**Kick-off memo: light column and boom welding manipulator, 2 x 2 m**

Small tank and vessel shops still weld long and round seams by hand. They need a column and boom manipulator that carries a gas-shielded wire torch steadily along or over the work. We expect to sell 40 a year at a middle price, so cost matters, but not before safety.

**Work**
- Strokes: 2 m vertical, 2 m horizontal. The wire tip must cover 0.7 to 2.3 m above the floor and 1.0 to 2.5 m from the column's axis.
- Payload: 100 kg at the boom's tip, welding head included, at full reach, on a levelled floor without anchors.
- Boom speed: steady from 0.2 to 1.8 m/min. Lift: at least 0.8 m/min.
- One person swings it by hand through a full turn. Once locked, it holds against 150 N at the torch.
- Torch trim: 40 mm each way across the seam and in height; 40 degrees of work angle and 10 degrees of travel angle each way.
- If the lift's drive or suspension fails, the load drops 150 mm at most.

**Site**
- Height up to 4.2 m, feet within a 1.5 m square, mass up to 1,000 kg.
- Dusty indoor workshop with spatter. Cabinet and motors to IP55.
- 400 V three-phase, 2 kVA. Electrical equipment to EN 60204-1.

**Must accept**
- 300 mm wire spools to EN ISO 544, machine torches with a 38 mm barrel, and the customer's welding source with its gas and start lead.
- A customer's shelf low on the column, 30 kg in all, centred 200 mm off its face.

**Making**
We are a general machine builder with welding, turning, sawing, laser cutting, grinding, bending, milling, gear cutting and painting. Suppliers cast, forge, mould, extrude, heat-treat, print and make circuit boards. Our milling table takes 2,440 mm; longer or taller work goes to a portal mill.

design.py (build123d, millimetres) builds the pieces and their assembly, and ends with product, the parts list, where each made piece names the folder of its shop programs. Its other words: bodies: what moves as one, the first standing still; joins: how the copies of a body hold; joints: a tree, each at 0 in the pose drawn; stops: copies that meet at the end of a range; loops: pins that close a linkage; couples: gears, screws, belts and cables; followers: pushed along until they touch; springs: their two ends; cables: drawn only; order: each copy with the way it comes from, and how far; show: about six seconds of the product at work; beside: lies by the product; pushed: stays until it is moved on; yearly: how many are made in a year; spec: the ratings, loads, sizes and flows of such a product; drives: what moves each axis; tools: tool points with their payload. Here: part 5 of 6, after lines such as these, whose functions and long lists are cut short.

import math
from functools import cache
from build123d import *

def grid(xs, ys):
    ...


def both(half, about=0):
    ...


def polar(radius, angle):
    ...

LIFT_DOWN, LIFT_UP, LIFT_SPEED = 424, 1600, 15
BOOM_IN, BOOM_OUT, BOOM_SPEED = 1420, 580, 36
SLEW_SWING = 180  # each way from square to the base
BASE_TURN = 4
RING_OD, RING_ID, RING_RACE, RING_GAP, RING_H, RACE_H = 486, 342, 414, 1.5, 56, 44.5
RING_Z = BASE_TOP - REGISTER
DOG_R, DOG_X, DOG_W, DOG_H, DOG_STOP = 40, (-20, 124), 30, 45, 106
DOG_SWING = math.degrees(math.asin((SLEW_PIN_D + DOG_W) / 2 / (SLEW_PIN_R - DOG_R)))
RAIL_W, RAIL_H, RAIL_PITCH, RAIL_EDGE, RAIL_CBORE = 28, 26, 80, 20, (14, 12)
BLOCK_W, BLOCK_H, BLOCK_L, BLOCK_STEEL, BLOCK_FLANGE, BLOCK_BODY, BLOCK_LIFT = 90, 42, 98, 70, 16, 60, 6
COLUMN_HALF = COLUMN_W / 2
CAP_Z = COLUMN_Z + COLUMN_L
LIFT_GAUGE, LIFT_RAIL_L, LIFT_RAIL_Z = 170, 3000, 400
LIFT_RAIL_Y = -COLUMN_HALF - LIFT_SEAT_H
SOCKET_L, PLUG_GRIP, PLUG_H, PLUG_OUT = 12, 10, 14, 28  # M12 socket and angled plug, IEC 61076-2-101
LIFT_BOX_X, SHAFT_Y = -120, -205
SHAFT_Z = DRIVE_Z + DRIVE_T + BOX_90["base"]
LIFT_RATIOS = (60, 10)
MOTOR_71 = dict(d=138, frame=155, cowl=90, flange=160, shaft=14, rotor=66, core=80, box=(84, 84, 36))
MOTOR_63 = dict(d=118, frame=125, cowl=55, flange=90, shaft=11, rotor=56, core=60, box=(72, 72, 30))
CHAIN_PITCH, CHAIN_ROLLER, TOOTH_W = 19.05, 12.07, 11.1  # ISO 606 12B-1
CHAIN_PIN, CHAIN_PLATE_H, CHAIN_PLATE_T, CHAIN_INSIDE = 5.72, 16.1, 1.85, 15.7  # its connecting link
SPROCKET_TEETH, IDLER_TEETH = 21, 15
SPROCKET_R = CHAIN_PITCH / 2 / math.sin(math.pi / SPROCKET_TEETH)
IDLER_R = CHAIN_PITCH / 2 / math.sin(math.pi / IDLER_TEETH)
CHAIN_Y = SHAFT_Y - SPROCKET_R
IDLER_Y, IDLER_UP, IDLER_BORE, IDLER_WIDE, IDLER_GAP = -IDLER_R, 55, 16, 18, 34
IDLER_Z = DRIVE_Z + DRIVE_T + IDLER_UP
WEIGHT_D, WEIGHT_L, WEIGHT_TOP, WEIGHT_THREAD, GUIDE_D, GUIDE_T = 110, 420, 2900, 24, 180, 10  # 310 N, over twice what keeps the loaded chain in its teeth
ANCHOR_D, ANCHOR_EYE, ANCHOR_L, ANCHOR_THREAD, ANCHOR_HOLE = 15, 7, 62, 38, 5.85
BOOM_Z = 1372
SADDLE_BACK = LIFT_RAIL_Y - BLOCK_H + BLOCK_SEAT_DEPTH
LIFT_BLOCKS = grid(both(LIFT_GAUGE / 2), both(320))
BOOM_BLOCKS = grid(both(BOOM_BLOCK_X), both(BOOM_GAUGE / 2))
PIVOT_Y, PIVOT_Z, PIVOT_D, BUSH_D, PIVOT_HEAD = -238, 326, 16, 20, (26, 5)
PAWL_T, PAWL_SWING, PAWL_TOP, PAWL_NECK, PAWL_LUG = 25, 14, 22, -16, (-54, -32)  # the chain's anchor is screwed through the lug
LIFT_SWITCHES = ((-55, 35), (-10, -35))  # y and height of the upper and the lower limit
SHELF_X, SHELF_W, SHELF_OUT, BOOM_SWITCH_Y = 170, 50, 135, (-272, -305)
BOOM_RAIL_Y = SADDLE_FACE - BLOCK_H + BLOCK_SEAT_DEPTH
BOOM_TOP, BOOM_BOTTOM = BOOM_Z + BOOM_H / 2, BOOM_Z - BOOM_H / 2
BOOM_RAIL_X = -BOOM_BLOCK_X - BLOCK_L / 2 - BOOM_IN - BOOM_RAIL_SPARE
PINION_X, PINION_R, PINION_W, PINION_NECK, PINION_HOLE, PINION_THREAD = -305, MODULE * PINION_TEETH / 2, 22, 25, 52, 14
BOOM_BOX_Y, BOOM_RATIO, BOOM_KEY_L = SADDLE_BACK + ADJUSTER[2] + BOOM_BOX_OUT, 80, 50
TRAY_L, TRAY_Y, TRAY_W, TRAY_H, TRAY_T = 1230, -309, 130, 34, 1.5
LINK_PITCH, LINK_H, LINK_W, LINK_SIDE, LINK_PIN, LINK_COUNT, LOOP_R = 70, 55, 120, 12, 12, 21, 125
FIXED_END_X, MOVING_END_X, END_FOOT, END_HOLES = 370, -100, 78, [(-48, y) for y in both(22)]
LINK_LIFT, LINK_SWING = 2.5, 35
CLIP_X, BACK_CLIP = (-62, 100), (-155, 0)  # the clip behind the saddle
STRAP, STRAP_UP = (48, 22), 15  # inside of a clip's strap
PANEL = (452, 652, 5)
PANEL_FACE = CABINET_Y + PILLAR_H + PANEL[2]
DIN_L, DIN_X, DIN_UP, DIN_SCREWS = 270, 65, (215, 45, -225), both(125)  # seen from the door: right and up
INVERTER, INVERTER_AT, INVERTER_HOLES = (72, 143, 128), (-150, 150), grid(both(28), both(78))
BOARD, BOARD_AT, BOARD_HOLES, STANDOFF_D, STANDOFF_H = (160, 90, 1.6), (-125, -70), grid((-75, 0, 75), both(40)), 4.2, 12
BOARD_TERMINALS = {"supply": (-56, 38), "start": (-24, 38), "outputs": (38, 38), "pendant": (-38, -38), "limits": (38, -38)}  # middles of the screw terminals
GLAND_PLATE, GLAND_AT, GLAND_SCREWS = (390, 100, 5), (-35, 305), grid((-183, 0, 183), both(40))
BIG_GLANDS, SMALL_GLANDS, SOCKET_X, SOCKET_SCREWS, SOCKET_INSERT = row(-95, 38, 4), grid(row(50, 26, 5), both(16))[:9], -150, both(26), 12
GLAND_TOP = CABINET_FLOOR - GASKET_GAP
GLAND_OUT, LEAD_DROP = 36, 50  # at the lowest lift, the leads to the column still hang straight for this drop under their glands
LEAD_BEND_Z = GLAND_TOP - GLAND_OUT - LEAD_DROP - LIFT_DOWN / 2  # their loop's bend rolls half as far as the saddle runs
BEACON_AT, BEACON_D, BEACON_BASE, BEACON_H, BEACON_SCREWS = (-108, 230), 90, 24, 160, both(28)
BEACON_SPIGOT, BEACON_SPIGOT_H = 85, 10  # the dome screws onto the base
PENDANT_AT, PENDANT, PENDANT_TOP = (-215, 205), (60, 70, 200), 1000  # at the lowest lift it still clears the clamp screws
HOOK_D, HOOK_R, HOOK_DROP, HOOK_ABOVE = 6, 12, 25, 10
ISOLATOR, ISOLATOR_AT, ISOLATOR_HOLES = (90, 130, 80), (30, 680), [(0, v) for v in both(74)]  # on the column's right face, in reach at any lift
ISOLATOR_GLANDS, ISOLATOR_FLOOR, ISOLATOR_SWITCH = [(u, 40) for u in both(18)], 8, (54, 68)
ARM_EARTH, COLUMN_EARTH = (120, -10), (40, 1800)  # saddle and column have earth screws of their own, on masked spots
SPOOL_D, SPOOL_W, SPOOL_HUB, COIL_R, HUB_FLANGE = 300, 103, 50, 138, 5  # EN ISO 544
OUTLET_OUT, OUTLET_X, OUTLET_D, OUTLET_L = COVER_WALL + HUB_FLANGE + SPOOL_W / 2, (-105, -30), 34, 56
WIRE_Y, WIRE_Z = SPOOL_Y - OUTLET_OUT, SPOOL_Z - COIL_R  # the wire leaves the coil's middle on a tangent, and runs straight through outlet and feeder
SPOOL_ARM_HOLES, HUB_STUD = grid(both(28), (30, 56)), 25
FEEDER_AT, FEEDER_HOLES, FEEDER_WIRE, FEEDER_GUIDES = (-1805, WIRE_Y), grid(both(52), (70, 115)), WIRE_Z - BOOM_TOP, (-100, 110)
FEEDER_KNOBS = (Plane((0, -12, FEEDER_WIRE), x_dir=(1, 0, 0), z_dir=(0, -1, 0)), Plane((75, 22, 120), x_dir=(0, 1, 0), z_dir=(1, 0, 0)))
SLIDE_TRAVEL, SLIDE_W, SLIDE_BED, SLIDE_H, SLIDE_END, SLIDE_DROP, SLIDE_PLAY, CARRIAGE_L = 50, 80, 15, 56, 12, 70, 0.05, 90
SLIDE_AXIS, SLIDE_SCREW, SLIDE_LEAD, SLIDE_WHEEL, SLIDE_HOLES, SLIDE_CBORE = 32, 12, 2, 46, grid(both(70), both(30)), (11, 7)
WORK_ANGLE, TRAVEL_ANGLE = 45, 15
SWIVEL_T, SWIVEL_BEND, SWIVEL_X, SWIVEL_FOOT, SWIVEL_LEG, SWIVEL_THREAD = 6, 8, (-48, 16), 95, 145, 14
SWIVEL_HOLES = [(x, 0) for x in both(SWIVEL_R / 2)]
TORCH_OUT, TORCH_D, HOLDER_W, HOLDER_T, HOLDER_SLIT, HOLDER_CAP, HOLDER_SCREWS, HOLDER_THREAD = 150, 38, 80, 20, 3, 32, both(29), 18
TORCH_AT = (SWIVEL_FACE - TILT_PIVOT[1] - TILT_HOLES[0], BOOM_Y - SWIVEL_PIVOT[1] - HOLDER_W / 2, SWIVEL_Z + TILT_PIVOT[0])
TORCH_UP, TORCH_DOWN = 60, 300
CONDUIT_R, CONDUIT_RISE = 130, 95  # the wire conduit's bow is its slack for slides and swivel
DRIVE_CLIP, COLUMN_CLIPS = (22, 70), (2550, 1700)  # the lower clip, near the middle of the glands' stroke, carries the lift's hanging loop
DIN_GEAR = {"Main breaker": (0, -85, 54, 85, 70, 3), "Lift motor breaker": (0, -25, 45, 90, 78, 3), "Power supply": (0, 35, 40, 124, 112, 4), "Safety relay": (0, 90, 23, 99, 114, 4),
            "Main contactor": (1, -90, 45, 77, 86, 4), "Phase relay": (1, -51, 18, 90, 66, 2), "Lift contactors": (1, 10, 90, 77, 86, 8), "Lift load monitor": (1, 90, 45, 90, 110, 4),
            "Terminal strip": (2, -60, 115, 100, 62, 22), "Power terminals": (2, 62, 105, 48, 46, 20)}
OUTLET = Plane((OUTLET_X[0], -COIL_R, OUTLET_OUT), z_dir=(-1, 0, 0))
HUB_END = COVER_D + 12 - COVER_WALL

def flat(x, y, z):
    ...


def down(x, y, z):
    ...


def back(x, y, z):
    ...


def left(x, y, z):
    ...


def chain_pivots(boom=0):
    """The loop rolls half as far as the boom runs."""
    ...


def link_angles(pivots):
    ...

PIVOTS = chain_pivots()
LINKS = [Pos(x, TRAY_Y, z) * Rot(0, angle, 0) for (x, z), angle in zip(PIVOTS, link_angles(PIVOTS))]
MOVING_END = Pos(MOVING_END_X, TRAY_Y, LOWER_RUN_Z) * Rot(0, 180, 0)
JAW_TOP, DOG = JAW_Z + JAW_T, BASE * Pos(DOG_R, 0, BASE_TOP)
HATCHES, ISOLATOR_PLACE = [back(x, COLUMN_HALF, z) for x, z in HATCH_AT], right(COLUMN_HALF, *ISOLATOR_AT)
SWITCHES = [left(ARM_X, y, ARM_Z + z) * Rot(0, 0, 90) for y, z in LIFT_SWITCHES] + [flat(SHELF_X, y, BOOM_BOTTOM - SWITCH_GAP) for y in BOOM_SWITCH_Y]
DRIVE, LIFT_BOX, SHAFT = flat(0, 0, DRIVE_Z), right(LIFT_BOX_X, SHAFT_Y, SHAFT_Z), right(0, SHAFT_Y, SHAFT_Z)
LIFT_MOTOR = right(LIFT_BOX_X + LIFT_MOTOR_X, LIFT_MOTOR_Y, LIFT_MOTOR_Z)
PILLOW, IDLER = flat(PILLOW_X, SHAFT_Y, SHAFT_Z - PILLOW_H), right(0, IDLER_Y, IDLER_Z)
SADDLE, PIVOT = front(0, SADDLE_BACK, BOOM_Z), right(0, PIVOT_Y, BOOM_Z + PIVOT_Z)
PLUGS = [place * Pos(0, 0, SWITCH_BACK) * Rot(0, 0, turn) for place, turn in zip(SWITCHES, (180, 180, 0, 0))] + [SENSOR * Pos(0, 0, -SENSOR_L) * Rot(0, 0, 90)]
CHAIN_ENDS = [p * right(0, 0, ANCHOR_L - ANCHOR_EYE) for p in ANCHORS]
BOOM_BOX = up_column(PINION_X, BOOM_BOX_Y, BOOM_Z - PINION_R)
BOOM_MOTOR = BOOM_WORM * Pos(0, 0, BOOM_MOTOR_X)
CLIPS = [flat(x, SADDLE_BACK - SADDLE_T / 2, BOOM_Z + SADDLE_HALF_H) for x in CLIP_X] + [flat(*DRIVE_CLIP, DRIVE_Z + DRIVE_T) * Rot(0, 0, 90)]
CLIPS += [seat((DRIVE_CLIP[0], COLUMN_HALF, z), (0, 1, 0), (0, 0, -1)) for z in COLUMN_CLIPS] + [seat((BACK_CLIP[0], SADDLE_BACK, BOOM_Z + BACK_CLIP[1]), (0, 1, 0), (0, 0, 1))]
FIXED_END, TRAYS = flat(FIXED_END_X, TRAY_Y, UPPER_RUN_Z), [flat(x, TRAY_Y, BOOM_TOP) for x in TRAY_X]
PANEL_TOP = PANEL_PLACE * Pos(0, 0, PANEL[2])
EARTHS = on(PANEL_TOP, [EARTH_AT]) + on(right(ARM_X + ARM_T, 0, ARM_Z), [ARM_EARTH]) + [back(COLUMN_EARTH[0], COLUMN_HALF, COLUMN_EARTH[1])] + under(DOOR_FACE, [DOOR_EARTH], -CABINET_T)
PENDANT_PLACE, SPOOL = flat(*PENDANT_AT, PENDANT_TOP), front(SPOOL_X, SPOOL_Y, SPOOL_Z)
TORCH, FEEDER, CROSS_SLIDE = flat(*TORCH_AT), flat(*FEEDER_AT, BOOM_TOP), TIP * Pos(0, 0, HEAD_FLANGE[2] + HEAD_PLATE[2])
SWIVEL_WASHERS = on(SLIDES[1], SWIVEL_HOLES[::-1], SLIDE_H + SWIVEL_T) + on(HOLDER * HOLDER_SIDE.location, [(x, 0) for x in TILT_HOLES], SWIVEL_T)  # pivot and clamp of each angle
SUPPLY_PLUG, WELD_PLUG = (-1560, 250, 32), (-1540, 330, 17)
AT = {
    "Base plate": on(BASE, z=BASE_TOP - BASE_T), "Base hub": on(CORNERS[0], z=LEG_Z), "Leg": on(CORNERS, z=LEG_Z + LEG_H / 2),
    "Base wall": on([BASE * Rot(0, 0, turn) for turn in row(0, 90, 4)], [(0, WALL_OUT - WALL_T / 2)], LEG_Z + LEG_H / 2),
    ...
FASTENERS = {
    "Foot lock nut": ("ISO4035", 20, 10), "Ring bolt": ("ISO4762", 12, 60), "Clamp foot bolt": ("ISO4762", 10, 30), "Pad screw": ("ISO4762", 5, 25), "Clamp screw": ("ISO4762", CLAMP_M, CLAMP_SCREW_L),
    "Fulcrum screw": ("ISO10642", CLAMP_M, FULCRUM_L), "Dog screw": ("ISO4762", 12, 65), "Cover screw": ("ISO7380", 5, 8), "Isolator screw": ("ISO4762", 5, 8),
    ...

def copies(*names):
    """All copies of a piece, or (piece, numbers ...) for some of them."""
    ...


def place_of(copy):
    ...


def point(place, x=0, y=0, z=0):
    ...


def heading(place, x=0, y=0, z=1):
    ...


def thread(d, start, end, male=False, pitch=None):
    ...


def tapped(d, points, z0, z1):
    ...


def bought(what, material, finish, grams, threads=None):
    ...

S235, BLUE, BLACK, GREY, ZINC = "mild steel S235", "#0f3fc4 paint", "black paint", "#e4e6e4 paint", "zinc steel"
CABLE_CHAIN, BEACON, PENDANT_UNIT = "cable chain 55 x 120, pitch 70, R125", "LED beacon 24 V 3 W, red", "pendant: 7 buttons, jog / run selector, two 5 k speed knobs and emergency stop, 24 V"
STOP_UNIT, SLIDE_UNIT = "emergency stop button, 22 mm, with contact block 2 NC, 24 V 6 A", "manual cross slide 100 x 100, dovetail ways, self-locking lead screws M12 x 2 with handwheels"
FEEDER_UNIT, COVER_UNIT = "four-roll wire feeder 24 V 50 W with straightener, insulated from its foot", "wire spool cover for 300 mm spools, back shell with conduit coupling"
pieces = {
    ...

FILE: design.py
    "Small gland": bought("cable gland M12 x 1.5", "PA6", "black plastic", 5, [thread(12, (0, 0, 0), (0, 0, -8), True, 1.5)]),
    "Pendant connector": bought("keyed industrial connector, 24 poles and earth, housing and hood", "aluminium", "aluminium", 190),
    "Beacon base": bought(BEACON, "ABS", "white plastic", 130, tapped(5, [(x, 0) for x in BEACON_SCREWS], 0, 14)
                          + [thread(BEACON_SPIGOT, (0, 0, BEACON_BASE), (0, 0, BEACON_BASE + BEACON_SPIGOT_H), True, 2)]),
    "Beacon dome": bought(BEACON, "PC", "#c8102e plastic", 110, [thread(BEACON_SPIGOT, (0, 0, 0), (0, 0, BEACON_SPIGOT_H), False, 2)]),
    "Pendant front": bought(PENDANT_UNIT, "ABS", "#f2dc2a plastic", 250), "Pendant back": bought(PENDANT_UNIT, "ABS", "black plastic", 200), "Pendant stop button": bought(PENDANT_UNIT, "ABS", "red plastic", 25),
    "Cabinet stop button": bought(STOP_UNIT, "ABS", "red plastic", 35, [thread(22, (0, 0, 0), (0, 0, -14), True, 1)]),
    "Isolator handle": bought("isolator handle, 22 mm, lockable", "ABS", "red plastic", 60, [thread(22, (0, 0, 0), (0, 0, -14), True, 1)]),
    "Stop contacts": bought(STOP_UNIT, "PA6", "black plastic", 30, [thread(22, (0, 0, 0), (0, 0, 14), False, 1)]),
    "Isolator": bought("enclosed isolator switch, 3 poles, 400 V 20 A, IP65, with earth terminal", "PC", "yellow plastic", 450, [thread(22, (0, 0, ISOLATOR[2]), (0, 0, ISOLATOR[2] - 14), False, 1)]
                       + [thread(20, (u, -ISOLATOR[1] / 2, v), (u, ISOLATOR_FLOOR - ISOLATOR[1] / 2, v), False, 1.5) for u, v in ISOLATOR_GLANDS]),
    "Supply plug": bought("mains plug IEC 60309, 400 V 16 A, 3P+N+E", "PA6", "red plastic", 170), "Welding plug": bought("welding cable plug 50-70 with gas coupling and start contact", "brass", "black rubber", 160),
    "Spool cover back": bought(COVER_UNIT, "PP", "#1c1c1e plastic", 450, [thread(20, point(OUTLET.location), point(OUTLET.location, z=-8), False, 1.5)]),
    "Spool cover lid": bought("wire spool cover for 300 mm spools, lid", "PP", "#1c1c1e plastic", 450),
    "Spool hub": bought("insulated spool hub with friction brake", "PA6", "black plastic", 400, [thread(12, (0, 0, 0), (0, 0, -HUB_STUD), True), thread(8, (0, 0, HUB_END), (0, 0, HUB_END - 20)),
                                                                                               thread(SPOOL_HUB, (0, 0, HUB_END), (0, 0, HUB_END - 28), True, 3)]),
    "Spool nut": bought("spool hub nut", "PA6", "black plastic", 30, [thread(SPOOL_HUB, (0, 0, 0), (0, 0, 12), False, 3)]),
    "Wire spool": {**bought("welding wire 1.2 mm on spool S300, 15 kg", "steel", "copper", 15800), "prop": True},
    "Wire outlet": bought(COVER_UNIT, "aluminium", "#b01820 paint", 70, [thread(20, (0, 0, 0), (0, 0, -8), True, 1.5)]),
    "Wire feeder": bought(FEEDER_UNIT, "aluminium", BLACK, 2600, [thread(8, point(face.location), point(face.location, z=-16)) for face in FEEDER_KNOBS]),
    "Feeder knob": bought("pressure knob with M8 stud", "PA6", "#d8342c plastic", 20, [thread(8, (0, 0, 0), (0, 0, -12), True)]),
    "Head box": bought("wire feed control box 24 V 3 A, with inputs for remote start and speed", "aluminium", "#9a9ea6 paint", 450), "Torch junction": {**bought("insulated torch junction 400 A", "PA6", "#a6a8ac plastic", 400), "inside": "black plastic"},
    "Gas valve": bought("gas solenoid valve 24 V 5 W", "brass", "#a01820 plastic", 200), "Torch": bought("machine MIG torch 400 A with insulated 38 mm barrel", "brass", "black plastic", 1100),
    "Cross slide bed": bought(SLIDE_UNIT, "aluminium", "aluminium", 900), "Cross slide middle": bought(SLIDE_UNIT, "aluminium", "aluminium", 1600), "Slide spindle": bought(SLIDE_UNIT, "steel", "blackened steel", 300),
    "Cross slide carriage": bought(SLIDE_UNIT, "aluminium", "aluminium", 700, tapped(8, SWIVEL_HOLES, SLIDE_H, SLIDE_H - SWIVEL_THREAD)),
}
pieces["Pendant hook"]["threads"] = [thread(HOOK_D, (0, 0, HOOK_ABOVE), (0, 0, -HOOK_ABOVE), True)]
pieces["Chain anchor"]["threads"] = [thread(12, (0, 0, 0), (0, 0, ANCHOR_THREAD), True)]
pieces["Tail weight"]["threads"] = tapped(12, [(0, 0)], WEIGHT_L, WEIGHT_L - WEIGHT_THREAD) + tapped(12, [(0, 0)], 0, WEIGHT_THREAD)
pieces["Pawl"]["threads"] = [thread(12, *[(CHAIN_Y - PIVOT_Y, v, PAWL_T / 2) for v in PAWL_LUG[::-1]])]

LIMITS = ("upper limit", "lower limit", "out limit", "in limit")
LIFT_UNIT = copies("Lift gear case", "Lift worm wheel", "Lift worm", "Lift input worm", "Lift motor stator", "Lift motor rotor", "Lift brake", "Lift motor cowl")
BOOM_UNIT = copies("Boom gear case", "Boom worm wheel", "Boom worm", "Boom motor stator", "Boom motor rotor", "Boom encoder", "Boom motor cowl")
LINK_NUMBERS = range(1, LINK_COUNT + 1)
LAST_PINS = ("Cable chain pin", 2 * LINK_COUNT + 1, 2 * LINK_COUNT + 2)
CABINET_COPIES = copies("Frame upright", "Frame cross bar", "Frame screw", "Frame nut", "Enclosure", "Enclosure screw", "Enclosure door", "Door screw", "Door hinge pin", "Mounting panel", "Panel screw",
                        "DIN rail", "DIN rail screw", *DIN_GEAR, "Boom inverter", "Inverter screw", ("Earth terminal", 1, 4), ("Earth washer", 1, 4), ("Earth screw", 1), "Earth nut",
                        "Board standoff", "Interface board", "Board screw", "Gland gasket", "Beacon gasket", "Gland plate",
                        "Gland plate screw", ("Large gland", 1, 2, 3, 4), "Small gland", "Pendant connector", "Connector screw", "Beacon base", "Beacon dome", "Beacon screw", "Pendant hook", "Hook nut", "Pendant front",
                        "Pendant back", "Pendant stop button", "Cabinet stop button", "Stop contacts")
SLIDE_COPIES = copies("Cross slide bed", "Cross slide middle", "Cross slide carriage", "Slide spindle")
bodies = {
    "base": copies("Base plate"), "slew dog": copies("Slew dog"),
    "column": copies("Ring inner race", "Column flange", "Flange screw", "Column tube", "Lift rail seat", "Ladder strip", "Catch block", "Cap plate", "Cap gusset", "Foot pad", "Platform bracket", "Platform screw",
                     "Left rail seat", "Slew pin", "Hand hole cover", "Cover screw", "Isolator", "Isolator handle", "Isolator screw", ("Large gland", 5, 6),
                     "Lift rail", "Lift rail screw", "Lift stop lug", "Lift buffer", ("Striker", 1, 2), ("Striker screw", 1, 2, 3, 4), "Drive plate", "Drive plate screw",
                     "Gearbox screw", "Gearbox nut", "Lift gear case", "Lift motor stator", "Lift brake", "Lift motor cowl", "Bearing pedestal", "Pillow shim", "Pillow block", "Pillow washer", "Pillow bolt", "Idler cheek",
                     "Idler spacer", "Idler bearing", "Idler bolt", "Idler nut", ("Cable clip", 3, 4, 5), ("Clip screw", 3, 4, 5), ("Earth terminal", 3), ("Earth washer", 3), ("Earth screw", 3)),
    "saddle": copies("Saddle plate", "Runner block", "Block screw", "Pawl cheek", "Pawl pin", "Pawl pin clip", "Pawl spring", "Spring bar", "Spring bar screw", "Left arm", "Right arm", "Switch shelf",
                     "Sensor cheek", "Slack chain sensor", "Sensor plug", "Buffer pad",
                     "Anvil", "Limit switch", "Switch nut", "Outrigger wing", "Outrigger tube", "Wing screw", ("Cable clip", 1, 2, 6), ("Clip screw", 1, 2, 6),
                     ("Earth terminal", 2), ("Earth washer", 2), ("Earth screw", 2), "Adjuster plate", "Adjuster washer", "Adjuster screw", "Boom gearbox screw", "Boom gearbox nut",
                     "Boom gear case", "Boom motor stator", "Boom encoder", "Boom motor cowl", "Cable chain fixed end", ("Chain end screw", 1, 2)) + CABINET_COPIES,
    "boom": copies("Boom tube", "Boom rail seat", "Rack seat", "Boom end plate", "Head flange", "Boom rail", "Boom rail screw", "Rack", "Rack screw", "Stop lug", "Buffer",
                   ("Striker", 3, 4), ("Striker screw", 5, 6, 7, 8), "Cable tray", "Tray screw", "Spool arm", "Spool arm screw", "Spool cover back", "Spool cover lid", "Spool hub", "Hub nut",
                   "Wire spool", "Spool nut", "Lid screw", "Wire outlet", "Wire feeder", "Feeder knob", "Feeder screw", "Head box", "Torch junction", "Gas valve", "Head screw", "Head plate",
                   "Head plate screw", "Cross slide bed", "Slide screw", "Cable chain moving end", LAST_PINS, ("Chain end screw", 3, 4)),
    "cross slide": copies("Cross slide middle"), "height slide": copies("Cross slide carriage", ("Swivel washer", 1, 2), ("Swivel screw", 1, 2)),
    "cross spindle": copies(("Slide spindle", 1)), "height spindle": copies(("Slide spindle", 2)), "swivel": copies("Torch swivel"),
    "torch": copies("Torch arm", "Torch cap", "Torch", "Torch cap screw", ("Swivel washer", 3, 4), ("Swivel screw", 3, 4)),
    **{f"link {k}": copies(("Cable chain link", k), ("Cable chain pin", 2 * k - 1, 2 * k)) for k in LINK_NUMBERS},
    "pawl": copies("Pawl", "Pawl bush", "Spring spigot", ("Chain anchor", 1), ("Anchor nut", 1), ("Connecting link", 1), ("Link plate", 1)),
    "weight": copies("Tail weight", "Weight guide", "Guide sleeve", ("Guide washer", 1, 2), "Weight screw", ("Chain anchor", 2), ("Anchor nut", 2), ("Connecting link", 2), ("Link plate", 2)),
    "lift shaft": copies("Lift shaft", "Lift worm wheel", "Gearbox key", "Sprocket key", "Lift shaft washer", "Lift shaft screw", "Lift sprocket", "Sprocket set screw", "Pillow insert", "Insert set screw"),
    "lift worm": copies("Lift worm"), "lift rotor": copies("Lift motor rotor", "Lift input worm"), "idler": copies("Idler sprocket"),
    "pinion": copies("Pinion shaft", "Boom worm wheel", "Pinion key", "Pinion washer", "Pinion screw"), "boom rotor": copies("Boom motor rotor", "Boom worm"),
    **{name: copies(("Switch plunger", k + 1)) for k, name in enumerate(LIMITS)},
}


def join(kind, names, to):
    return [[a, b, kind] for a in copies(*names) for b in copies(*to)]


def pairwise(kind, a, b):
    return [[p, q, kind] for p, q in zip(copies(a), copies(b))]


joins = [
    *join("weld", ["Leg", "Base wall", "Slew stop lug"], ["Base plate"]), *join("weld", ["Leg"], ["Base hub"]), *pairwise("weld", "Toe plate", "Leg"),
    *pairwise("weld", "Base wall", "Leg"), *pairwise("weld", "Base wall", ("Leg", 2, 3, 4, 1)), *pairwise("weld", "Clamp post", "Clamp foot"),
    *join("weld", ["Column flange", "Lift rail seat", "Left rail seat", "Ladder strip", "Cap plate", "Cap gusset", "Foot pad", "Lift stop lug"], ["Column tube"]), *join("weld", ["Slew pin"], ["Column flange"]),
    *join("weld", ["Catch block"], ["Ladder strip"]), *join("weld", [("Cap gusset", 1, 2, 3, 4)], ["Cap plate"]), *pairwise("weld", ("Cap gusset", 5, 6, 7, 8), ("Lift stop lug", 1, 1, 2, 2)),
    *join("weld", ["Bearing pedestal", "Idler cheek"], ["Drive plate"]), *join("press", ["Gearbox key", "Sprocket key"], ["Lift shaft"]), *join("press", ["Pinion key"], ["Pinion shaft"]),
    *join("weld", ["Pawl cheek", "Sensor cheek", "Left arm", "Right arm", "Switch shelf", "Anvil"], ["Saddle plate"]), *join("weld", ["Buffer pad"], ["Right arm"]),
    *join("weld", ["Outrigger tube"], ["Outrigger wing"]),
    *join("press", ["Pawl bush"], ["Pawl"]), *pairwise("press", "Link plate", "Connecting link"), *pairwise("linked", "Connecting link", "Chain anchor"),
    *join("weld", ["Boom rail seat", "Rack seat", "Boom end plate", "Head flange", "Stop lug"], ["Boom tube"]),
    *join("clamp", ["Torch cap"], ["Torch"]),
    *join("weld", ["Frame upright"], ["Frame cross bar"]), *join("press", ["Board standoff"], ["Mounting panel"]), *join("press", ["Door hinge pin"], ["Enclosure"]),
    *[[f"{name}-1", f"DIN rail-{gear[0] + 1}", "snap"] for name, gear in DIN_GEAR.items()], *join("rests", ["Pendant back"], ["Pendant hook"]),
]


def joint(name, kind, on_body, moves, place, **more):
    return {"name": name, "type": kind, "on": on_body, "moves": moves, "at": point(place), "axis": heading(place), **more}


def link_bends(boom=0):
    angles = link_angles(chain_pivots(boom))
    return [b - a for a, b in zip([0] + angles, angles)]


joints = [
    joint("slew", "hinge", "base", "column", flat(0, 0, RING_Z + RING_H / 2), range=list(both(SLEW_SWING, BASE_TURN)), holds_by=["Clamp pad-1", "Column flange-1"]),
    joint("slew dog", "hinge", "base", "slew dog", DOG * Pos(0, 0, DOG_H / 2), range=list(both(DOG_SWING))),
    joint("lift", "slide", "column", "saddle", flat(0, LIFT_RAIL_Y - RAIL_H / 2, BOOM_Z), range=[-LIFT_DOWN, LIFT_UP]),
    joint("boom", "slide", "saddle", "boom", left(0, BOOM_RAIL_Y + RAIL_H / 2, BOOM_Z), range=[-BOOM_IN, BOOM_OUT]),
    joint("lift shaft", "hinge", "column", "lift shaft", SHAFT), joint("lift worm", "hinge", "column", "lift worm", AT["Lift worm"][0]), joint("lift rotor", "hinge", "column", "lift rotor", LIFT_MOTOR),
    joint("idler", "hinge", "column", "idler", IDLER), joint("tail", "cord", "column", "weight", down(0, 0, IDLER_Z - 50), range=[-LIFT_DOWN, LIFT_UP]),
    joint("pinion", "hinge", "saddle", "pinion", BOOM_BOX), joint("boom rotor", "hinge", "saddle", "boom rotor", BOOM_MOTOR),
    joint("pawl", "hinge", "saddle", "pawl", PIVOT, range=[0, PAWL_SWING], holds_by="load"),
    joint("cross slide", "slide", "boom", "cross slide", AT["Slide spindle"][0], range=list(both(SLIDE_TRAVEL)), holds_by=["Cross slide middle-1", "Slide spindle-1"]),
    joint("height slide", "slide", "cross slide", "height slide", AT["Slide spindle"][1], range=list(both(SLIDE_TRAVEL)), holds_by=["Cross slide carriage-1", "Slide spindle-2"]),
    joint("cross spindle", "hinge", "boom", "cross spindle", AT["Slide spindle"][0]), joint("height spindle", "hinge", "cross slide", "height spindle", AT["Slide spindle"][1]),
    joint("work angle", "hinge", "height slide", "swivel", SWIVEL_WASHERS[0], range=list(both(WORK_ANGLE)), holds_by=["Swivel washer-2", "Torch swivel-1"]),
    joint("travel angle", "hinge", "swivel", "torch", SWIVEL_WASHERS[2], range=list(both(TRAVEL_ANGLE)), holds_by=["Swivel washer-4", "Torch swivel-1"]),
    *[joint(name, "slide", "saddle", name, place, range=[-6, 0]) for name, place in zip(LIMITS, SWITCHES)],
    *[joint(f"link {k}", "hinge", f"link {k - 1}" if k > 1 else "saddle", f"link {k}", back(x, TRAY_Y, z), range=[round(-bend, 2), round(LINK_SWING - bend, 2)], limp=True)
      for k, (x, z), bend in zip(LINK_NUMBERS, PIVOTS, link_bends())],
]
couples = [
    {"follows": "lift shaft", "drive": "lift", "ratio": -360 / (SPROCKET_TEETH * CHAIN_PITCH), "cable": True},
    {"follows": "tail", "drive": "lift", "ratio": 1, "cable": True},
    {"follows": "idler", "drive": "tail", "ratio": -360 / (IDLER_TEETH * CHAIN_PITCH), "cable": True},
    {"follows": "lift worm", "drive": "lift shaft", "ratio": LIFT_RATIOS[0], "between": ["Lift worm-1", "Lift worm wheel-1"], "unit": True},
    {"follows": "lift rotor", "drive": "lift worm", "ratio": LIFT_RATIOS[1], "between": ["Lift input worm-1", "Lift worm-1"], "unit": True},
    {"follows": "pinion", "drive": "boom", "ratio": math.degrees(1 / PINION_R), "between": ["Pinion shaft-1", "Rack-1"]},
    {"follows": "boom rotor", "drive": "pinion", "ratio": BOOM_RATIO, "between": ["Boom worm-1", "Boom worm wheel-1"], "unit": True},
    {"follows": "cross spindle", "drive": "cross slide", "ratio": -360 / SLIDE_LEAD, "between": ["Slide spindle-1", "Cross slide middle-1"], "unit": True},
    {"follows": "height spindle", "drive": "height slide", "ratio": -360 / SLIDE_LEAD, "between": ["Slide spindle-2", "Cross slide carriage-1"], "unit": True},
]


# ---------------------------------------------------------------- order of assembly
UP, DOWN, FRONT, BACK, RIGHT, LEFT = (0, 0, 1), (0, 0, -1), (0, -1, 0), (0, 1, 0), (1, 0, 0), (-1, 0, 0)


def put(way, travel, *names):
    return {"put": [c for name in names for c in ([name] if isinstance(name, str) and name[0] == "@" else copies(name))], "from": list(way), "travel": travel}


def unit(way, travel, names):
    return {"put": names, "from": list(way), "travel": travel}


def first(*names):
    return {"put": copies(*names)}


def group(name, *steps):
    return {"group": name, "steps": [s for step in steps for s in (step if isinstance(step, list) else [step])]}


def each(name, travel, way=(0, 0, 1)):
    """Copies that come in along their own axis: one step for each direction."""
    ways = {}
    for copy in copies(name):
        ways.setdefault(tuple(heading(place_of(copy), *way)), []).append(copy)
    return [unit(way, travel, names) for way, names in ways.items()]


def screws(*names):
    lengths = [FASTENERS[name[0] if isinstance(name, tuple) else name][2] or 15 for name in names]
    return [step for name, length in zip(names, lengths) for step in each(name, length + 25)]


def singly(*names):
    return [step for copy in copies(*names) for step in screws((copy.rpartition("-")[0], int(copy.rpartition("-")[2])))]


def slid_on(block, *path):
    return {"put": copies(("Runner block", block)), "path": [list(move) for move in path]}


def lift_block_on(k):
    return slid_on(k + 1, (0, 0, LIFT_RAIL_Z - BLOCK_L / 2 - 2 - BOOM_Z - LIFT_BLOCKS[k][1]), (0, -150, 0))


def boom_block_on(k):
    return slid_on(k + 5, (BOOM_RAIL_X - BLOCK_L / 2 - 2 - BOOM_BLOCKS[k][0], 0, 0), (0, 100, 0))


def from_both_sides(name, middle):
    return [unit(way, 45, [c for c in copies(name) if way[0] * (place_of(c).position.X - middle) > 0]) for way in (LEFT, RIGHT)]


def chain_end(k):
    return [put(LEFT, 25, ("Connecting link", k)), put(RIGHT, 10, ("Link plate", k))]


def switch_in(k):
    way = heading(SWITCHES[k - 1], z=-1)
    return [group(f"switch {k}", first(("Limit switch", k), ("Switch plunger", k)), put([-v for v in way], 30, ("Switch nut", k))), put(way, 40, f"@switch {k}"), put(way, 20, ("Sensor plug", k))]


def earthed(k):
    return [*each(("Earth terminal", k), 20), *each(("Earth washer", k), 20), *screws(("Earth screw", k) if k < len(EARTHS) else "Earth nut")]


order = [
    first("Base hub"), *[put(UP, 200, ("Leg", k)) for k in (1, 2, 3, 4)], put(UP, 200, "Base wall"), put(UP, 50, "Base plate"), put(UP, 150, "Toe plate"), put(UP, 50, "Slew stop lug"),
    put(DOWN, 160, "Levelling foot"), *each("Foot lock nut", 120), *each("Slew buffer", 30),
    put(UP, 50, "Ring outer race", "Ring inner race"), *screws("Ring bolt"),
    put(UP, 70, "Dog sleeve"), put(UP, 70, "Slew dog"), put(UP, 70, ("Guide washer", 3)), *screws("Dog screw"),
    group("column", first("Column tube"), put(DOWN, 50, "Column flange"), put(DOWN, 30, "Slew pin"), put(FRONT, 50, "Ladder strip"), put(FRONT, 50, "Catch block"), put(UP, 50, "Cap plate"),
          put(RIGHT, 100, "Lift stop lug"), each("Cap gusset", 90, (1, 0, 0)), put(FRONT, 50, "Lift rail seat", "Left rail seat"), put(LEFT, 30, "Foot pad"),
          put(FRONT, 50, "Lift rail"), screws("Lift rail screw"), [lift_block_on(k) for k in (1, 3, 0, 2)],
          each("Lift buffer", 40), earthed(3), put(RIGHT, 30, ("Striker", 1, 2)), screws(("Striker screw", 1, 2, 3, 4))),
    *[step for k in (1, 2, 3, 4) for step in (group(f"clamp body {k}", first(("Clamp foot", k)), put(UP, 30, ("Clamp post", k))), put(UP, 120, f"@clamp body {k}"))], *screws("Clamp foot bolt"),
    put(UP, 120, "@column"), *singly("Flange screw"),
    *[step for k in (1, 2, 3, 4) for step in (
        group(f"jaw {k}", first(("Clamp jaw", k)), put(DOWN, 30, ("Clamp pad", k)), screws(("Pad screw", 2 * k - 1, 2 * k), ("Clamp screw", k))), put(UP, 26, f"@jaw {k}"), *screws(("Fulcrum screw", k)))],
    group("weight", first("Tail weight"), each("Guide sleeve", 30), each("Weight guide", 30), each(("Guide washer", 1, 2), 30), screws("Weight screw"),
          group("weight anchor", first(("Chain anchor", 2)), put(DOWN, 50, ("Anchor nut", 2))), put(UP, 50, "@weight anchor"), chain_end(2)),
    put(UP, 1000, "@weight"), put(BACK, 20, "Hand hole cover"), *screws("Cover screw"),
    group("isolator", first("Isolator"), put(DOWN, 30, ("Large gland", 5, 6)), put(RIGHT, 30, "Isolator handle")), put(RIGHT, 40, "@isolator"), *screws("Isolator screw"),
    put(LEFT, 60, "Platform bracket"), *screws("Platform screw"),

    group("pawl", first("Pawl"), put(RIGHT, 40, "Pawl bush"), screws("Spring spigot"),
          group("pawl anchor", first(("Chain anchor", 1)), put(DOWN, 50, ("Anchor nut", 1))), put(UP, 80, "@pawl anchor"), chain_end(1)),
    group("saddle", first("Saddle plate"), put(FRONT, 50, "Pawl cheek", "Sensor cheek"), put(BACK, 50, "Left arm", "Right arm"), each("Buffer pad", 20), put(FRONT, 50, "Switch shelf", "Anvil"), earthed(2),
          put(FRONT, 200, "@pawl"), put(LEFT, 80, "Pawl pin"), put(FRONT, 25, "Pawl pin clip"), put(FRONT, 70, "Pawl spring"), put(FRONT, 40, "Spring bar"), screws("Spring bar screw"),
          [step for k in (1, 2, 3, 4) for step in switch_in(k)], put(RIGHT, 30, "Slack chain sensor"), put(RIGHT, 60, ("Switch nut", 5)), put(RIGHT, 20, ("Sensor plug", 5))),
    put(FRONT, 400, "@saddle"), *screws(("Block screw", *range(1, 17))),

    group("drive", first("Drive plate"), put(UP, 30, "Bearing pedestal", "Idler cheek"), put(UP, 20, "Pillow shim"),
          put(UP, 90, "Idler sprocket", "Idler bearing"), put(UP, 60, "Idler spacer"), screws("Idler bolt", "Idler nut"),
          group("gearmotor", {"put": LIFT_UNIT}, from_both_sides("Gearbox nut", LIFT_BOX_X),
                group("shaft", first("Lift shaft"), put(UP, 20, "Gearbox key", "Sprocket key"), put(RIGHT, 130, "Lift sprocket"), screws("Sprocket set screw"),
                      put(RIGHT, 60, "Pillow block", "Pillow insert"), screws("Insert set screw")),
                put(RIGHT, 160, "@shaft"), put(LEFT, 20, "Lift shaft washer"), screws("Lift shaft screw")),
          put(UP, 100, "@gearmotor"), put(UP, 30, "Pillow washer"), screws("Gearbox screw", "Pillow bolt")),
    put(UP, 50, "@drive"), *screws("Drive plate screw"),

    group("boom", first("Boom tube"), put(BACK, 30, "Rack seat"), [put(BACK, 30, ("Boom rail seat", k, k + 2)) for k in (1, 2)], put(BACK, 60, "Stop lug"), put(RIGHT, 30, "Boom end plate"), put(LEFT, 30, "Head flange"),
          put(BACK, 40, "Boom rail"), screws("Boom rail screw"), put(BACK, 40, "Rack"), screws("Rack screw"), [boom_block_on(k) for k in (2, 3, 0, 1)], each("Buffer", 25),
          put(DOWN, 30, ("Striker", 3, 4)), screws(("Striker screw", 5, 6, 7, 8)), [put(UP, 50, ("Cable tray", k)) for k in (1, 2)], screws("Tray screw")),
    put(FRONT, 250, "@boom"), *screws(("Block screw", *range(17, 25)), ("Block screw", *range(25, 33))),
    group("boom drive", {"put": BOOM_UNIT}, from_both_sides("Boom gearbox nut", PINION_X), put(FRONT, 30, "Adjuster plate"), screws("Boom gearbox screw"),
          group("pinion", first("Pinion shaft"), put(LEFT, 20, "Pinion key")), put(FRONT, 140, "@pinion"), put(BACK, 20, "Pinion washer"), screws("Pinion screw")),
    put(BACK, 120, "@boom drive"), put(BACK, 30, "Adjuster washer"), *screws("Adjuster screw"),
    group("outrigger", first("Outrigger wing"), put(FRONT, 30, "Outrigger tube")), put(BACK, 60, "@outrigger"), *screws("Wing screw"),
    group("cable chain", first("Cable chain fixed end"), [step for k, place in enumerate(LINKS + [MOVING_END], 1) for step in (
        put(heading(place, 1, 0, 0), 70, ("Cable chain link", k) if k <= LINK_COUNT else "Cable chain moving end"),
        put(FRONT, 20, ("Cable chain pin", 2 * k - 1)), put(BACK, 20, ("Cable chain pin", 2 * k)))]),
    {"put": ["@cable chain"], "path": [[0, 0, 34], [0, -200, 0]]}, *singly("Chain end screw"),

    {"put": copies(("Cable clip", 1, 2)), "path": [[0, 0, 60], [0, -300, 0]]}, *each(("Cable clip", 3, 4, 5, 6), 30), *singly("Clip screw"),

    group("panel", first("Mounting panel"), put(FRONT, 20, "Board standoff"), put(BACK, 20, "DIN rail"), screws("DIN rail screw"), put(BACK, 30, *DIN_GEAR), put(BACK, 30, "Boom inverter"),
          screws("Inverter screw"), earthed(1), put(BACK, 30, "Interface board"), screws("Board screw")),
    group("door", first("Enclosure door"), earthed(4)),
    group("frame", first("Frame cross bar"), put(FRONT, 50, "Frame upright")),
    group("cabinet", first("Enclosure"), put(FRONT, 30, "@frame"), screws("Enclosure screw"), put(UP, 20, "Beacon gasket"), put(UP, 30, "Beacon base", "Beacon dome"), screws("Beacon screw"),
          put(DOWN, 20, "Gland gasket"), put(DOWN, 30, "Gland plate"), screws("Gland plate screw"), put(DOWN, 30, ("Large gland", 1, 2, 3, 4), "Small gland", "Pendant connector"), screws("Connector screw"),
          group("hook", first("Pendant hook"), put(UP, 30, ("Hook nut", 1))), put(DOWN, 30, "@hook"), {"put": ["Hook nut-2"], "path": [[0, 0, 15], [0, 40, 0], [60, 0, 40], [0, 260, 0]]},
          put(BACK, 300, "@panel"), screws("Panel screw"), put(RIGHT, 30, "Cabinet stop button"),
          {"put": copies("Stop contacts"), "path": [[-30, 0, 0], [0, 150, 0]]}, put(BACK, 90, "@door"), put(UP, 50, "Door hinge pin"), screws("Door screw")),
    put(BACK, 80, "@cabinet"), *screws("Frame screw"), *each("Frame nut", 20),
    {"put": copies("Pendant back", "Pendant front", "Pendant stop button"), "path": [[0, 0, 22], [60, 0, 0], [0, 0, -60]]},

    put(UP, 60, "Spool arm"), *screws("Spool arm screw"), put(FRONT, 100, "Spool cover back", "Wire outlet"), put(FRONT, 90, "Spool hub"), *screws("Hub nut"), put(FRONT, 150, "Wire spool"),
    put(FRONT, 40, "Spool nut"), put(FRONT, 100, "Spool cover lid"), *screws("Lid screw"),
    put(UP, 40, "Wire feeder"), *screws("Feeder screw"), *each("Feeder knob", 30), put(FRONT, 40, "Head box", "Torch junction", "Gas valve"), *screws("Head screw"),
    put(LEFT, 40, "Head plate"), *screws("Head plate screw"), unit(LEFT, 40, SLIDE_COPIES), *screws("Slide screw"),
    put(LEFT, 30, "Torch swivel"), put(LEFT, 20, ("Swivel washer", 1, 2)), *screws(("Swivel screw", 1, 2)),
    put(FRONT, 30, "Torch arm"), put(BACK, 20, ("Swivel washer", 3, 4)), *screws(("Swivel screw", 3, 4)),
    put(LEFT, 50, "Torch"), put(LEFT, 50, "Torch cap"), *screws("Torch cap screw"), put(UP, 50, "Supply plug", "Welding plug"),
]


# ---------------------------------------------------------------- lift chain, cables and hoses
def cable(d, finish, *stops):
    through = [[body, [round(v, 1) for v in at], [round(v / math.hypot(*way), 3) for v in way]] for body, at, way in stops]
    return {"d": d, "finish": finish, "through": through}


def along(body, *stops):
    return [(body, at, way) for at, way in stops]


def port(body, place, at, way):
    return (body, point(place, *at), heading(place, *way))


def backward(stops):
    return [(body, at, [-v for v in way]) for body, at, way in reversed(stops)]


def wrap(x, y, z, radius, *angles):
    return [("column", (x, y + polar(radius, a)[0], z + polar(radius, a)[1]), (0, *polar(1, a - 90))) for a in angles]


# One roller chain 12B-1 (29 kN breaking) runs from the pawl over the sprocket and the idler down to the tail weight.
CHAIN_PLATES, PLATE_D, ROLLER_D = both(11.1), 9, 8
CHAIN_SPAN = math.degrees(math.atan2(IDLER_Z - SHAFT_Z, IDLER_Y - SHAFT_Y) + math.acos((SPROCKET_R - IDLER_R) / math.hypot(IDLER_Y - SHAFT_Y, IDLER_Z - SHAFT_Z)))
LIFT_EYE, TAIL_EYE = (point(place, y=CHAIN_PITCH)[2] for place in CHAIN_ENDS)
lift_chain = [
    *[cable(PLATE_D, "blackened steel", ("pawl", (x, CHAIN_Y, LIFT_EYE), UP), ("saddle", (x, CHAIN_Y, LIFT_EYE + 30), UP), *wrap(x, SHAFT_Y, SHAFT_Z, SPROCKET_R, 180, 125, CHAIN_SPAN),
            *wrap(x, IDLER_Y, IDLER_Z, IDLER_R, CHAIN_SPAN, 0), ("weight", (x, 0, TAIL_EYE), DOWN)) for x in CHAIN_PLATES],
    cable(ROLLER_D, "steel", ("saddle", (0, CHAIN_Y, LIFT_EYE + CHAIN_PIN / 2), UP), ("column", (0, CHAIN_Y, SHAFT_Z - 60), UP), ("lift shaft", (0, CHAIN_Y, SHAFT_Z - 30.7), UP)),
    cable(ROLLER_D, "steel", ("weight", (0, 0, TAIL_EYE + CHAIN_PIN / 2), UP), ("column", (0, 0, IDLER_Z - 50), UP), ("idler", (0, 0, IDLER_Z - 12.6), UP)),
]

GLAND_OF = {name: (GLAND_AT[0] + x, GLAND_AT[1] + y) for name, (x, y) in zip(("pendant", "supply", "lift motor", "boom motor", "head", "encoder", "column earth", *LIMITS, "slack chain", "start", "saddle earth"),
                                                                             grid((SOCKET_X, *BIG_GLANDS), (0,)) + SMALL_GLANDS)}


def gear(name, u, side):
    """A terminal on top of (side 1) or under (side -1) a device on the panel, with the way out of it; in the panel's frame."""
    if name == "Boom inverter":
        return (INVERTER_AT[0] + u, INVERTER_AT[1] + side * INVERTER[1] / 2, 70), side
    if name in BOARD_TERMINALS:
        u, v = BOARD_TERMINALS[name]
        return (BOARD_AT[0] + u, BOARD_AT[1] + v, STANDOFF_H + BOARD[2] - PANEL[2] + 3), side
    rail_number, x, _, h, d, _ = DIN_GEAR[name]
    return (DIN_X + x + u, DIN_UP[rail_number] + side * h / 2, 0.5 * d), side


def leaves(terminal, reach=24, clear=145):
    (u, v, w), side = terminal
    return [port("saddle", PANEL_TOP, at, way) for at, way in (((u, v, w), (0, side, 0)), ((u, v + side * reach, w + reach), UP), ((u, v + side * reach, clear), UP))]


def wire(d, colour, start, end):
    """Out of one terminal, across in front of the switchgear, and into the other."""
    (x0, y0, z0), (x1, y1, z1) = start[-1][1], end[-1][1]
    across = [("saddle", ((x0 + x1) / 2, PANEL_FACE + 178, (z0 + z1) / 2), (x1 - x0, 0, z1 - z0))] if math.hypot(x1 - x0, z1 - z0) > 120 else []
    return cable(d, f"{colour} plastic", *start, *across, *backward(end))


def earth_lug(body, place):
    return [port(body, place, at, way) for at, way in (((0, -18, 3), FRONT), ((0, -50, 14), (0, -1, 0.6)))]


def gland(name):
    return [("saddle", (*GLAND_OF[name], GLAND_TOP + up), DOWN) for up in (SOCKET_INSERT - GLAND_PLATE[2], -GLAND_OUT)]


def from_terminals(name):
    """From the terminals down through the gland plate: mains, motors and earths have a strip of their own."""
    strip = "Power terminals" if name in ("supply", "lift motor", "boom motor") or name.endswith("earth") else "Terminal strip"
    at, _ = gear(strip, -0.25 * GLAND_OF[name][0], -1)
    return [port("saddle", PANEL_TOP, at, (0, -1, 0)), *gland(name)]


def lift_loop(name, x):
    """The lead is held in its gland and in the column's lower clip, and nowhere between: it hangs free in a U that is long enough for the whole lift."""
    (x0, y0), y = GLAND_OF[name], COLUMN_HALF + STRAP_UP
    radius = math.hypot(x - x0, y - y0) / 2
    bend = (((x0, y0, LEAD_BEND_Z), DOWN), (((x0 + x) / 2, (y0 + y) / 2, LEAD_BEND_Z - radius), (x - x0, y - y0, 0)), ((x, y, LEAD_BEND_Z), UP))
    return [*from_terminals(name), *along("saddle", *bend), port("column", CLIPS[4], (18, DRIVE_CLIP[0] - x, STRAP_UP), LEFT)]


def isolator_gland(k):
    """From the switch down out of its case."""
    u, v = ISOLATOR_GLANDS[k]
    return [port("column", ISOLATOR_PLACE, (u, y, v), FRONT) for y in (-ISOLATOR_SWITCH[1] / 2, -ISOLATOR[1] / 2 - 32)]


def to_boom(d, side, lane):
    """Up behind the saddle, through its clips and the cable chain, and down into the tray; side is its place in the clips, lane in the chain."""
    return [*along("saddle", *[((BACK_CLIP[0] + side, SADDLE_BACK + STRAP_UP, z), UP) for z in (BOOM_Z - 60, BOOM_Z + 18, 1690)], ((-128 + side / 2, -166 + side / 2, 1774 - side / 3), (0.9, -0.35, 0.3))),
            *[port("saddle", place, (18, side, STRAP_UP), RIGHT) for place in CLIPS[:2]],
            port("saddle", FIXED_END, (-END_FOOT, lane, 0), RIGHT), *[port(f"link {k}", place, (LINK_PITCH / 2, lane, 0), RIGHT) for k, place in zip(LINK_NUMBERS, LINKS)],
            port("boom", MOVING_END, (END_FOOT, lane, 0), RIGHT), *[("boom", (x, TRAY_Y + lane, BOOM_TOP + TRAY_T + d / 2 + 0.3), LEFT) for x in (MOVING_END_X - 250, -1220)]]


def switch_lead(k, *stops):
    """It passes outside the lift's buffers and the isolator."""
    name = (*LIMITS, "slack chain")[k]
    return cable(5, "black rubber", *from_terminals(name), ("saddle", (GLAND_OF[name][0] + 60, 255, 985 - 6 * k), (1, -0.8, 0)), *along("saddle", *stops),
                 port("saddle", PLUGS[k], (PLUG_OUT, 0, -PLUG_H / 2), LEFT))


def motor_gland(body, place, motor):
    w, l, h = motor["box"]
    return port(body, place, (w / 2 + 16, motor["d"] / 2 + h / 2, 16 + l / 2), LEFT)


def from_floor(dy, r):
    """From the welding source's plug, with a bight on the floor that pays out as the saddle rises."""
    bight = (((-1390, 340), RIGHT), ((-1270, 520), BACK), ((-1290, 980), BACK), ((-1120, 1160), RIGHT), ((-950, 980), FRONT), ((-960, 500), FRONT), ((-680, 230), (1, -0.3, 0)))
    return along("base", ((WELD_PLUG[0], WELD_PLUG[1] + dy / 4, WELD_PLUG[2]), RIGHT), *[((x - dy * way[1], y + dy * way[0], r), way) for (x, y), way in bight], ((-470, 150 + dy, 130), (0.6, -0.2, 1)),
                 ((-370, 110 + dy, 380), (0.35, -0.2, 1))) + [("saddle", (-195, -50 + dy, 1000), (0.15, -0.3, 1))]


# Supply rails
#   400 V, 3 phases, 6 A: mains plug, isolator on the column, a cable with slack for the lift, main breaker; behind the main contactor, which the safety relay drops, lie both drives.
#   24 V, 5 A: the power supply feeds the safety relay; behind that lie the interface board (2 A fuse), the contactors' coils, the beacon and the welding head (feeder 2.1 A, gas valve 0.2 A).
#   Earth: the supply cable's earth core, by the isolator's earth terminal and those among the power terminals to the screws on the panel, the saddle and the column, the door's stud and both motors.
#   Welding current (70 mm2, 400 A at 60% duty) and shielding gas come from the welding source by a plug of their own. The source's start lead (2 x 0.5 mm2) goes from that plug into the
#     cabinet, through a dry contact of the board's weld relay and one of the safety relay in series: the source is off unless both are closed.
# Loads and signals
#   Safety relay: its loop holds both emergency stops, the phase relay, and the second contacts of the lift's limit switches as final limits. It is reset from the pendant,
#     which is taken off its hook for work and reaches the floor at any lift; the reset button, while held, bridges the final limits so that the saddle can be backed off.
#   Lift motor, 1.1 A, 5 A starting, with its brake on two of its phases: motor breaker, load monitor, reversing contactors; 7 x 1.5 mm2 in a hanging loop and up the column's back.
#     The load monitor lies in series with the upper limit and opens at 6 kN in the chain. The slack chain sensor lies in series with the lower limit; 2 x 0.34 mm2.
#   Boom motor, 0.6 A, 1.2 A at peak: the inverter; 4 x 1.5 mm2, screened. Its encoder: the inverter's encoder input; 8 x 0.14 mm2.
#     Until the feet are anchored, the inverter's torque limit stays at 400 N on the rack: a snagged torch at full height would tip the machine at 540 N.
#   Four limit switches, 4 x 0.34 mm2 each: one contact in series with its direction's relay on the interface board. The boom's switches open the weld relay with their first step,
#     and stop the boom with their second.
#   Pendant, 24 x 0.25 mm2: its buttons to the board's relays, its knobs to the inverter and the head box, its emergency stop and reset to the safety relay.
#     The lift runs while its button is held, and so does the boom with the selector on jog. On run the boom holds itself in, and the opposite button turns it back;
#     each relay's output passes the opposite relay's closed contact. The weld holds itself in. The stop button, a limit or the safety relay drops what is held, and nothing starts again by itself.
#   Head box, 7 x 1 mm2: 24 V, earth, the wire speed knob, and the weld relay's output, which starts feeder and gas valve.
#   Beacon: the interface board, while any relay is on. The fans run on the motors' shafts.
#   Terminals: 59 of the 66 poles on the control strip, and 19 of the 20 power terminals.
cables = [
    *lift_chain,
    cable(12, "black rubber", *isolator_gland(0), ("column", (175, 70, 450), (0.2, 0.8, -1)),
          *along("base", ((130, 330, 300), (-0.3, 1, -0.6)), ((40, 450, 60), (-0.6, 0.2, -1)), ((-120, 440, 6), (-1, -0.4, 0)), ((-280, 260, 6), (-0.2, -1, 0)), ((-275, 60, 6), FRONT), ((-440, -125, 6), LEFT),
                 ((-600, -10, 6), (-0.4, 1, 0)), ((-760, 290, 20), (-1, 0.4, 0)), ((-1050, 295, 6), (-1, -0.1, 0)), ((-1330, 262, 6), LEFT), (SUPPLY_PLUG, LEFT))),
    cable(12, "black rubber", *from_terminals("supply"), ("saddle", (-140, 320, 840), (-0.1, 0.2, -1)),
          *along("base", ((-190, 450, 300), (-0.1, 0.3, -1)), ((-200, 580, 20), (0, 1, -0.4)), ((-60, 740, 6), RIGHT), ((90, 580, 40), (0.2, -1, 0.6)), ((110, 380, 330), (0, -1, 0.7))),
          ("column", (142, 120, 460), (0, -1, 0.9)), *backward(isolator_gland(1))),
    cable(11, "grey plastic", *from_terminals("pendant")[:2]),
    cable(11, "black rubber", port("saddle", AT["Pendant connector"][0], (0, 0, 82), UP), ("saddle", (-205, 292, 760), (-0.2, -0.1, -1)),
          *along("base", ((-430, 235, 240), (-0.6, 0, -1)), ((-650, 270, 6), (-1, 0.1, 0)), ((-860, 110, 6), (-0.4, -1, 0)), ((-800, -150, 6), (1, -0.7, 0)), ((-625, -120, 6), (0.4, 1, 0)),
                 ((-570, 50, 45), (0.4, 0.8, 0.6)), ((-410, 160, 320), (0.5, 0.15, 1))), port("saddle", PENDANT_PLACE, (0, 0, -PENDANT[2] - 20), UP)),
    cable(11, "black rubber", *lift_loop("lift motor", DRIVE_CLIP[0]),
          port("column", CLIPS[3], (18, 0, STRAP_UP), LEFT), ("column", (DRIVE_CLIP[0], 145, CAP_Z), UP), port("column", CLIPS[2], (18, 0, STRAP_UP), LEFT),
          *along("column", ((DRIVE_CLIP[0], 25, 3520), (0, -0.4, 1)), ((DRIVE_CLIP[0], -130, 3665), (0, -1, 0.3))), motor_gland("column", LIFT_MOTOR, MOTOR_71)),
    cable(4, "black rubber", *[port("column", LIFT_MOTOR, at, way) for at, way in (
        ((0, 84, 100), UP), ((0, 84, MOTOR_71["frame"] - 2), UP), ((0, 70, MOTOR_71["frame"] + 12), FRONT), ((0, 52, MOTOR_71["frame"] + 12), FRONT))]),
    cable(10, "black rubber", *from_terminals("boom motor"), *along("saddle", ((-80, 240, 950), (-0.5, -1, 0)), ((-170, 110, 1040), (-0.4, -0.5, 1)), ((-232, -10, 1400), UP)),
          motor_gland("saddle", BOOM_MOTOR, MOTOR_63)),
    cable(6, "black rubber", *from_terminals("encoder"), *along("saddle", ((-30, 245, 975), (-1, -0.9, 0)), ((-160, 90, 1060), (-0.4, -0.6, 1)), ((-235, -70, 1480), UP)),
          *[port("saddle", BOOM_MOTOR, (x, 0, MOTOR_63["frame"] + 12), LEFT) for x in (66, 29)]),
    *[switch_lead(k, ((232 + 7 * k, 140, 1040), (0.2, -0.6, 1)), ((232 + 7 * k, y + 30, 1250), (-0.2, -0.5, 1))) for k, (y, _) in enumerate(LIFT_SWITCHES)],
    *[switch_lead(k, ((232 + 7 * k, 150, 1000), (0.3, -1, 0.4)), ((308 + 7 * k, -182, 1173), FRONT), ((255, BOOM_SWITCH_Y[k - 2], 1173), LEFT)) for k in (2, 3)],
    switch_lead(4, ((260, 150, 1020), (0.1, -0.6, 1)), ((250, -100, 1560), (-0.1, -0.2, 1)), ((195, -179, 1725), (-0.5, -1, 0)), ((100, -232, 1690), (-0.7, -0.2, -1))),
    cable(5, "#7fb51e plastic", *from_terminals("saddle earth"), *along("saddle", ((150, 225, 990), (0.2, -1, 0)), ((150, 125, 1090), (0, -0.2, 1))), *backward(earth_lug("saddle", EARTHS[1]))),
    cable(5, "#7fb51e plastic", *lift_loop("column earth", COLUMN_EARTH[0]), *backward(earth_lug("column", EARTHS[2]))),

    cable(10, "grey rubber", *from_terminals("head"), *along("saddle", ((-50, 245, 935), (-0.7, -1, 0)), ((-155, 50, 1030), (-0.2, -0.7, 0.7))), *to_boom(10, -1, -24),
          *along("boom", ((-1590, -338, BOOM_TOP + 7), LEFT), ((-1675, -392, 1455), (-0.4, -0.5, -1)), ((-1690, -420, 1290), DOWN), ((-1745, -408, 1205), LEFT), ((-1802, -391, 1275), UP), ((-1802, -391, 1316), UP))),
    cable(16, "black rubber", *from_floor(0, 8), *to_boom(16, -15, -38),
          *along("boom", ((-1480, -355, BOOM_TOP + 10), (-1, -0.1, 0)), ((-1542, -378, 1492), (-1, -0.4, -0.25)), ((-1574, -388, 1450), (-0.25, 0, -1)))),
    cable(5, "white plastic", *from_floor(22, 2.5)[:-1], ("saddle", (40, 365, 780), (0.8, 0.1, 1)), *backward(from_terminals("start"))),
    cable(8, "light grey rubber", *from_floor(14, 4), *to_boom(8, 9, -9), *along("boom", ((-1320, -370, 1528), (-1, -0.6, 0)), ((-1400, -392, 1470), (-1, 0, -0.8)), ((-1475, -390, 1446), LEFT))),
    cable(8, "light grey rubber", *along("boom", ((-1509, -390, 1436), LEFT), ((-1527, -390, 1436), LEFT))),
    cable(26, "dark grey rubber", *along("boom", ((-1585, -387, 1420), (-1, 0, -0.2)), ((-1648, -392, 1335), DOWN), ((-1650, -398, 1235), DOWN), ((-1745, -400, 1145), LEFT),
                                         ((-1950, -480, 1170), (-1, -0.5, 0.3)), ((-2160, -570, 1290), (-1, 0, 0.4))), port("torch", TORCH, (0, -TORCH_D / 2, TORCH_UP - 22), BACK)),
    # The wire runs straight from the coil through the feeder, and then in a bow of flexible conduit into the torch
    cable(8, "#c9a83c plastic", port("boom", AT["Wire outlet"][0], (0, 0, OUTLET_L), UP), port("boom", FEEDER, (FEEDER_GUIDES[1], 0, FEEDER_WIRE), LEFT)),
    cable(8, "black rubber", port("boom", FEEDER, (FEEDER_GUIDES[0], 0, FEEDER_WIRE), LEFT), ("boom", (TORCH_AT[0] + CONDUIT_R, TORCH_AT[1], WIRE_Z + CONDUIT_RISE), LEFT),
          *[port("torch", TORCH, (0, 0, z), DOWN) for z in (WIRE_Z + CONDUIT_RISE - CONDUIT_R - TORCH_AT[2], TORCH_UP)]),
    cable(6, "white plastic", *along("boom", ((-1772, -400, 1436), (1, 0, -0.6)), ((-1725, -420, 1415), RIGHT), ((-1695, -420, 1490), UP), ((-1712, -410, 1570), (-0.6, 0.5, 1)), ((-1745, WIRE_Y + 5, 1585), BACK))),
    cable(5, "black rubber", *along("boom", ((-1810, -391, 1446), UP), ((-1760, -380, 1492), RIGHT), ((-1545, -405, 1503), RIGHT), ((-1498, -398, 1467), DOWN))),

    *[wire(d, colour, leaves(gear(*a)), leaves(gear(*b))) for d, colour, a, b in (
        (7, "black", ("Power terminals", 36, 1), ("Main breaker", 0, 1)), (5, "black", ("Main breaker", 0, -1), ("Phase relay", 0, 1)),
        (6, "black", ("Main breaker", -14, -1), ("Main contactor", -12, 1)), (5, "black", ("Main breaker", 14, -1), ("Power supply", 0, -1)),
        (6, "black", ("Main contactor", 12, -1), ("Lift motor breaker", 0, 1)), (6, "black", ("Lift motor breaker", 0, -1), ("Lift load monitor", -10, 1)),
        (6, "black", ("Lift load monitor", -10, -1), ("Lift contactors", 20, 1)), (6, "black", ("Lift contactors", 20, -1), ("Power terminals", 20, 1)),
        (6, "black", ("Main contactor", -12, -1), ("Boom inverter", 20, 1)), (6, "black", ("Boom inverter", 24, -1), ("Power terminals", 4, 1)), (5, "grey", ("Boom inverter", 6, -1), ("Terminal strip", -6, 1)),
        (4, "blue", ("Power supply", 10, 1), ("Safety relay", 0, 1)), (4, "blue", ("Power supply", -10, 1), ("Terminal strip", 6, 1)), (4, "blue", ("Safety relay", 0, -1), ("supply", 0, 1)),
        (4, "blue", ("Safety relay", -7, -1), ("Main contactor", 12, 1)), (6, "blue", ("Safety relay", 7, -1), ("Terminal strip", 50, 1)),
        (4, "blue", ("Phase relay", 0, -1), ("Safety relay", 7, 1)), (4, "blue", ("Lift load monitor", 10, -1), ("Terminal strip", -30, 1)),
        (4, "blue", ("outputs", 0, 1), ("Lift contactors", -20, 1)), (4, "blue", ("outputs", 0, 1), ("Boom inverter", -20, -1)), (4, "blue", ("outputs", 0, 1), ("Terminal strip", 18, 1)),
        (4, "orange", ("start", 0, 1), ("Terminal strip", -46, 1)), (5, "grey", ("pendant", 0, -1), ("Terminal strip", 36, 1)), (5, "grey", ("limits", 0, -1), ("Terminal strip", -18, 1)))],
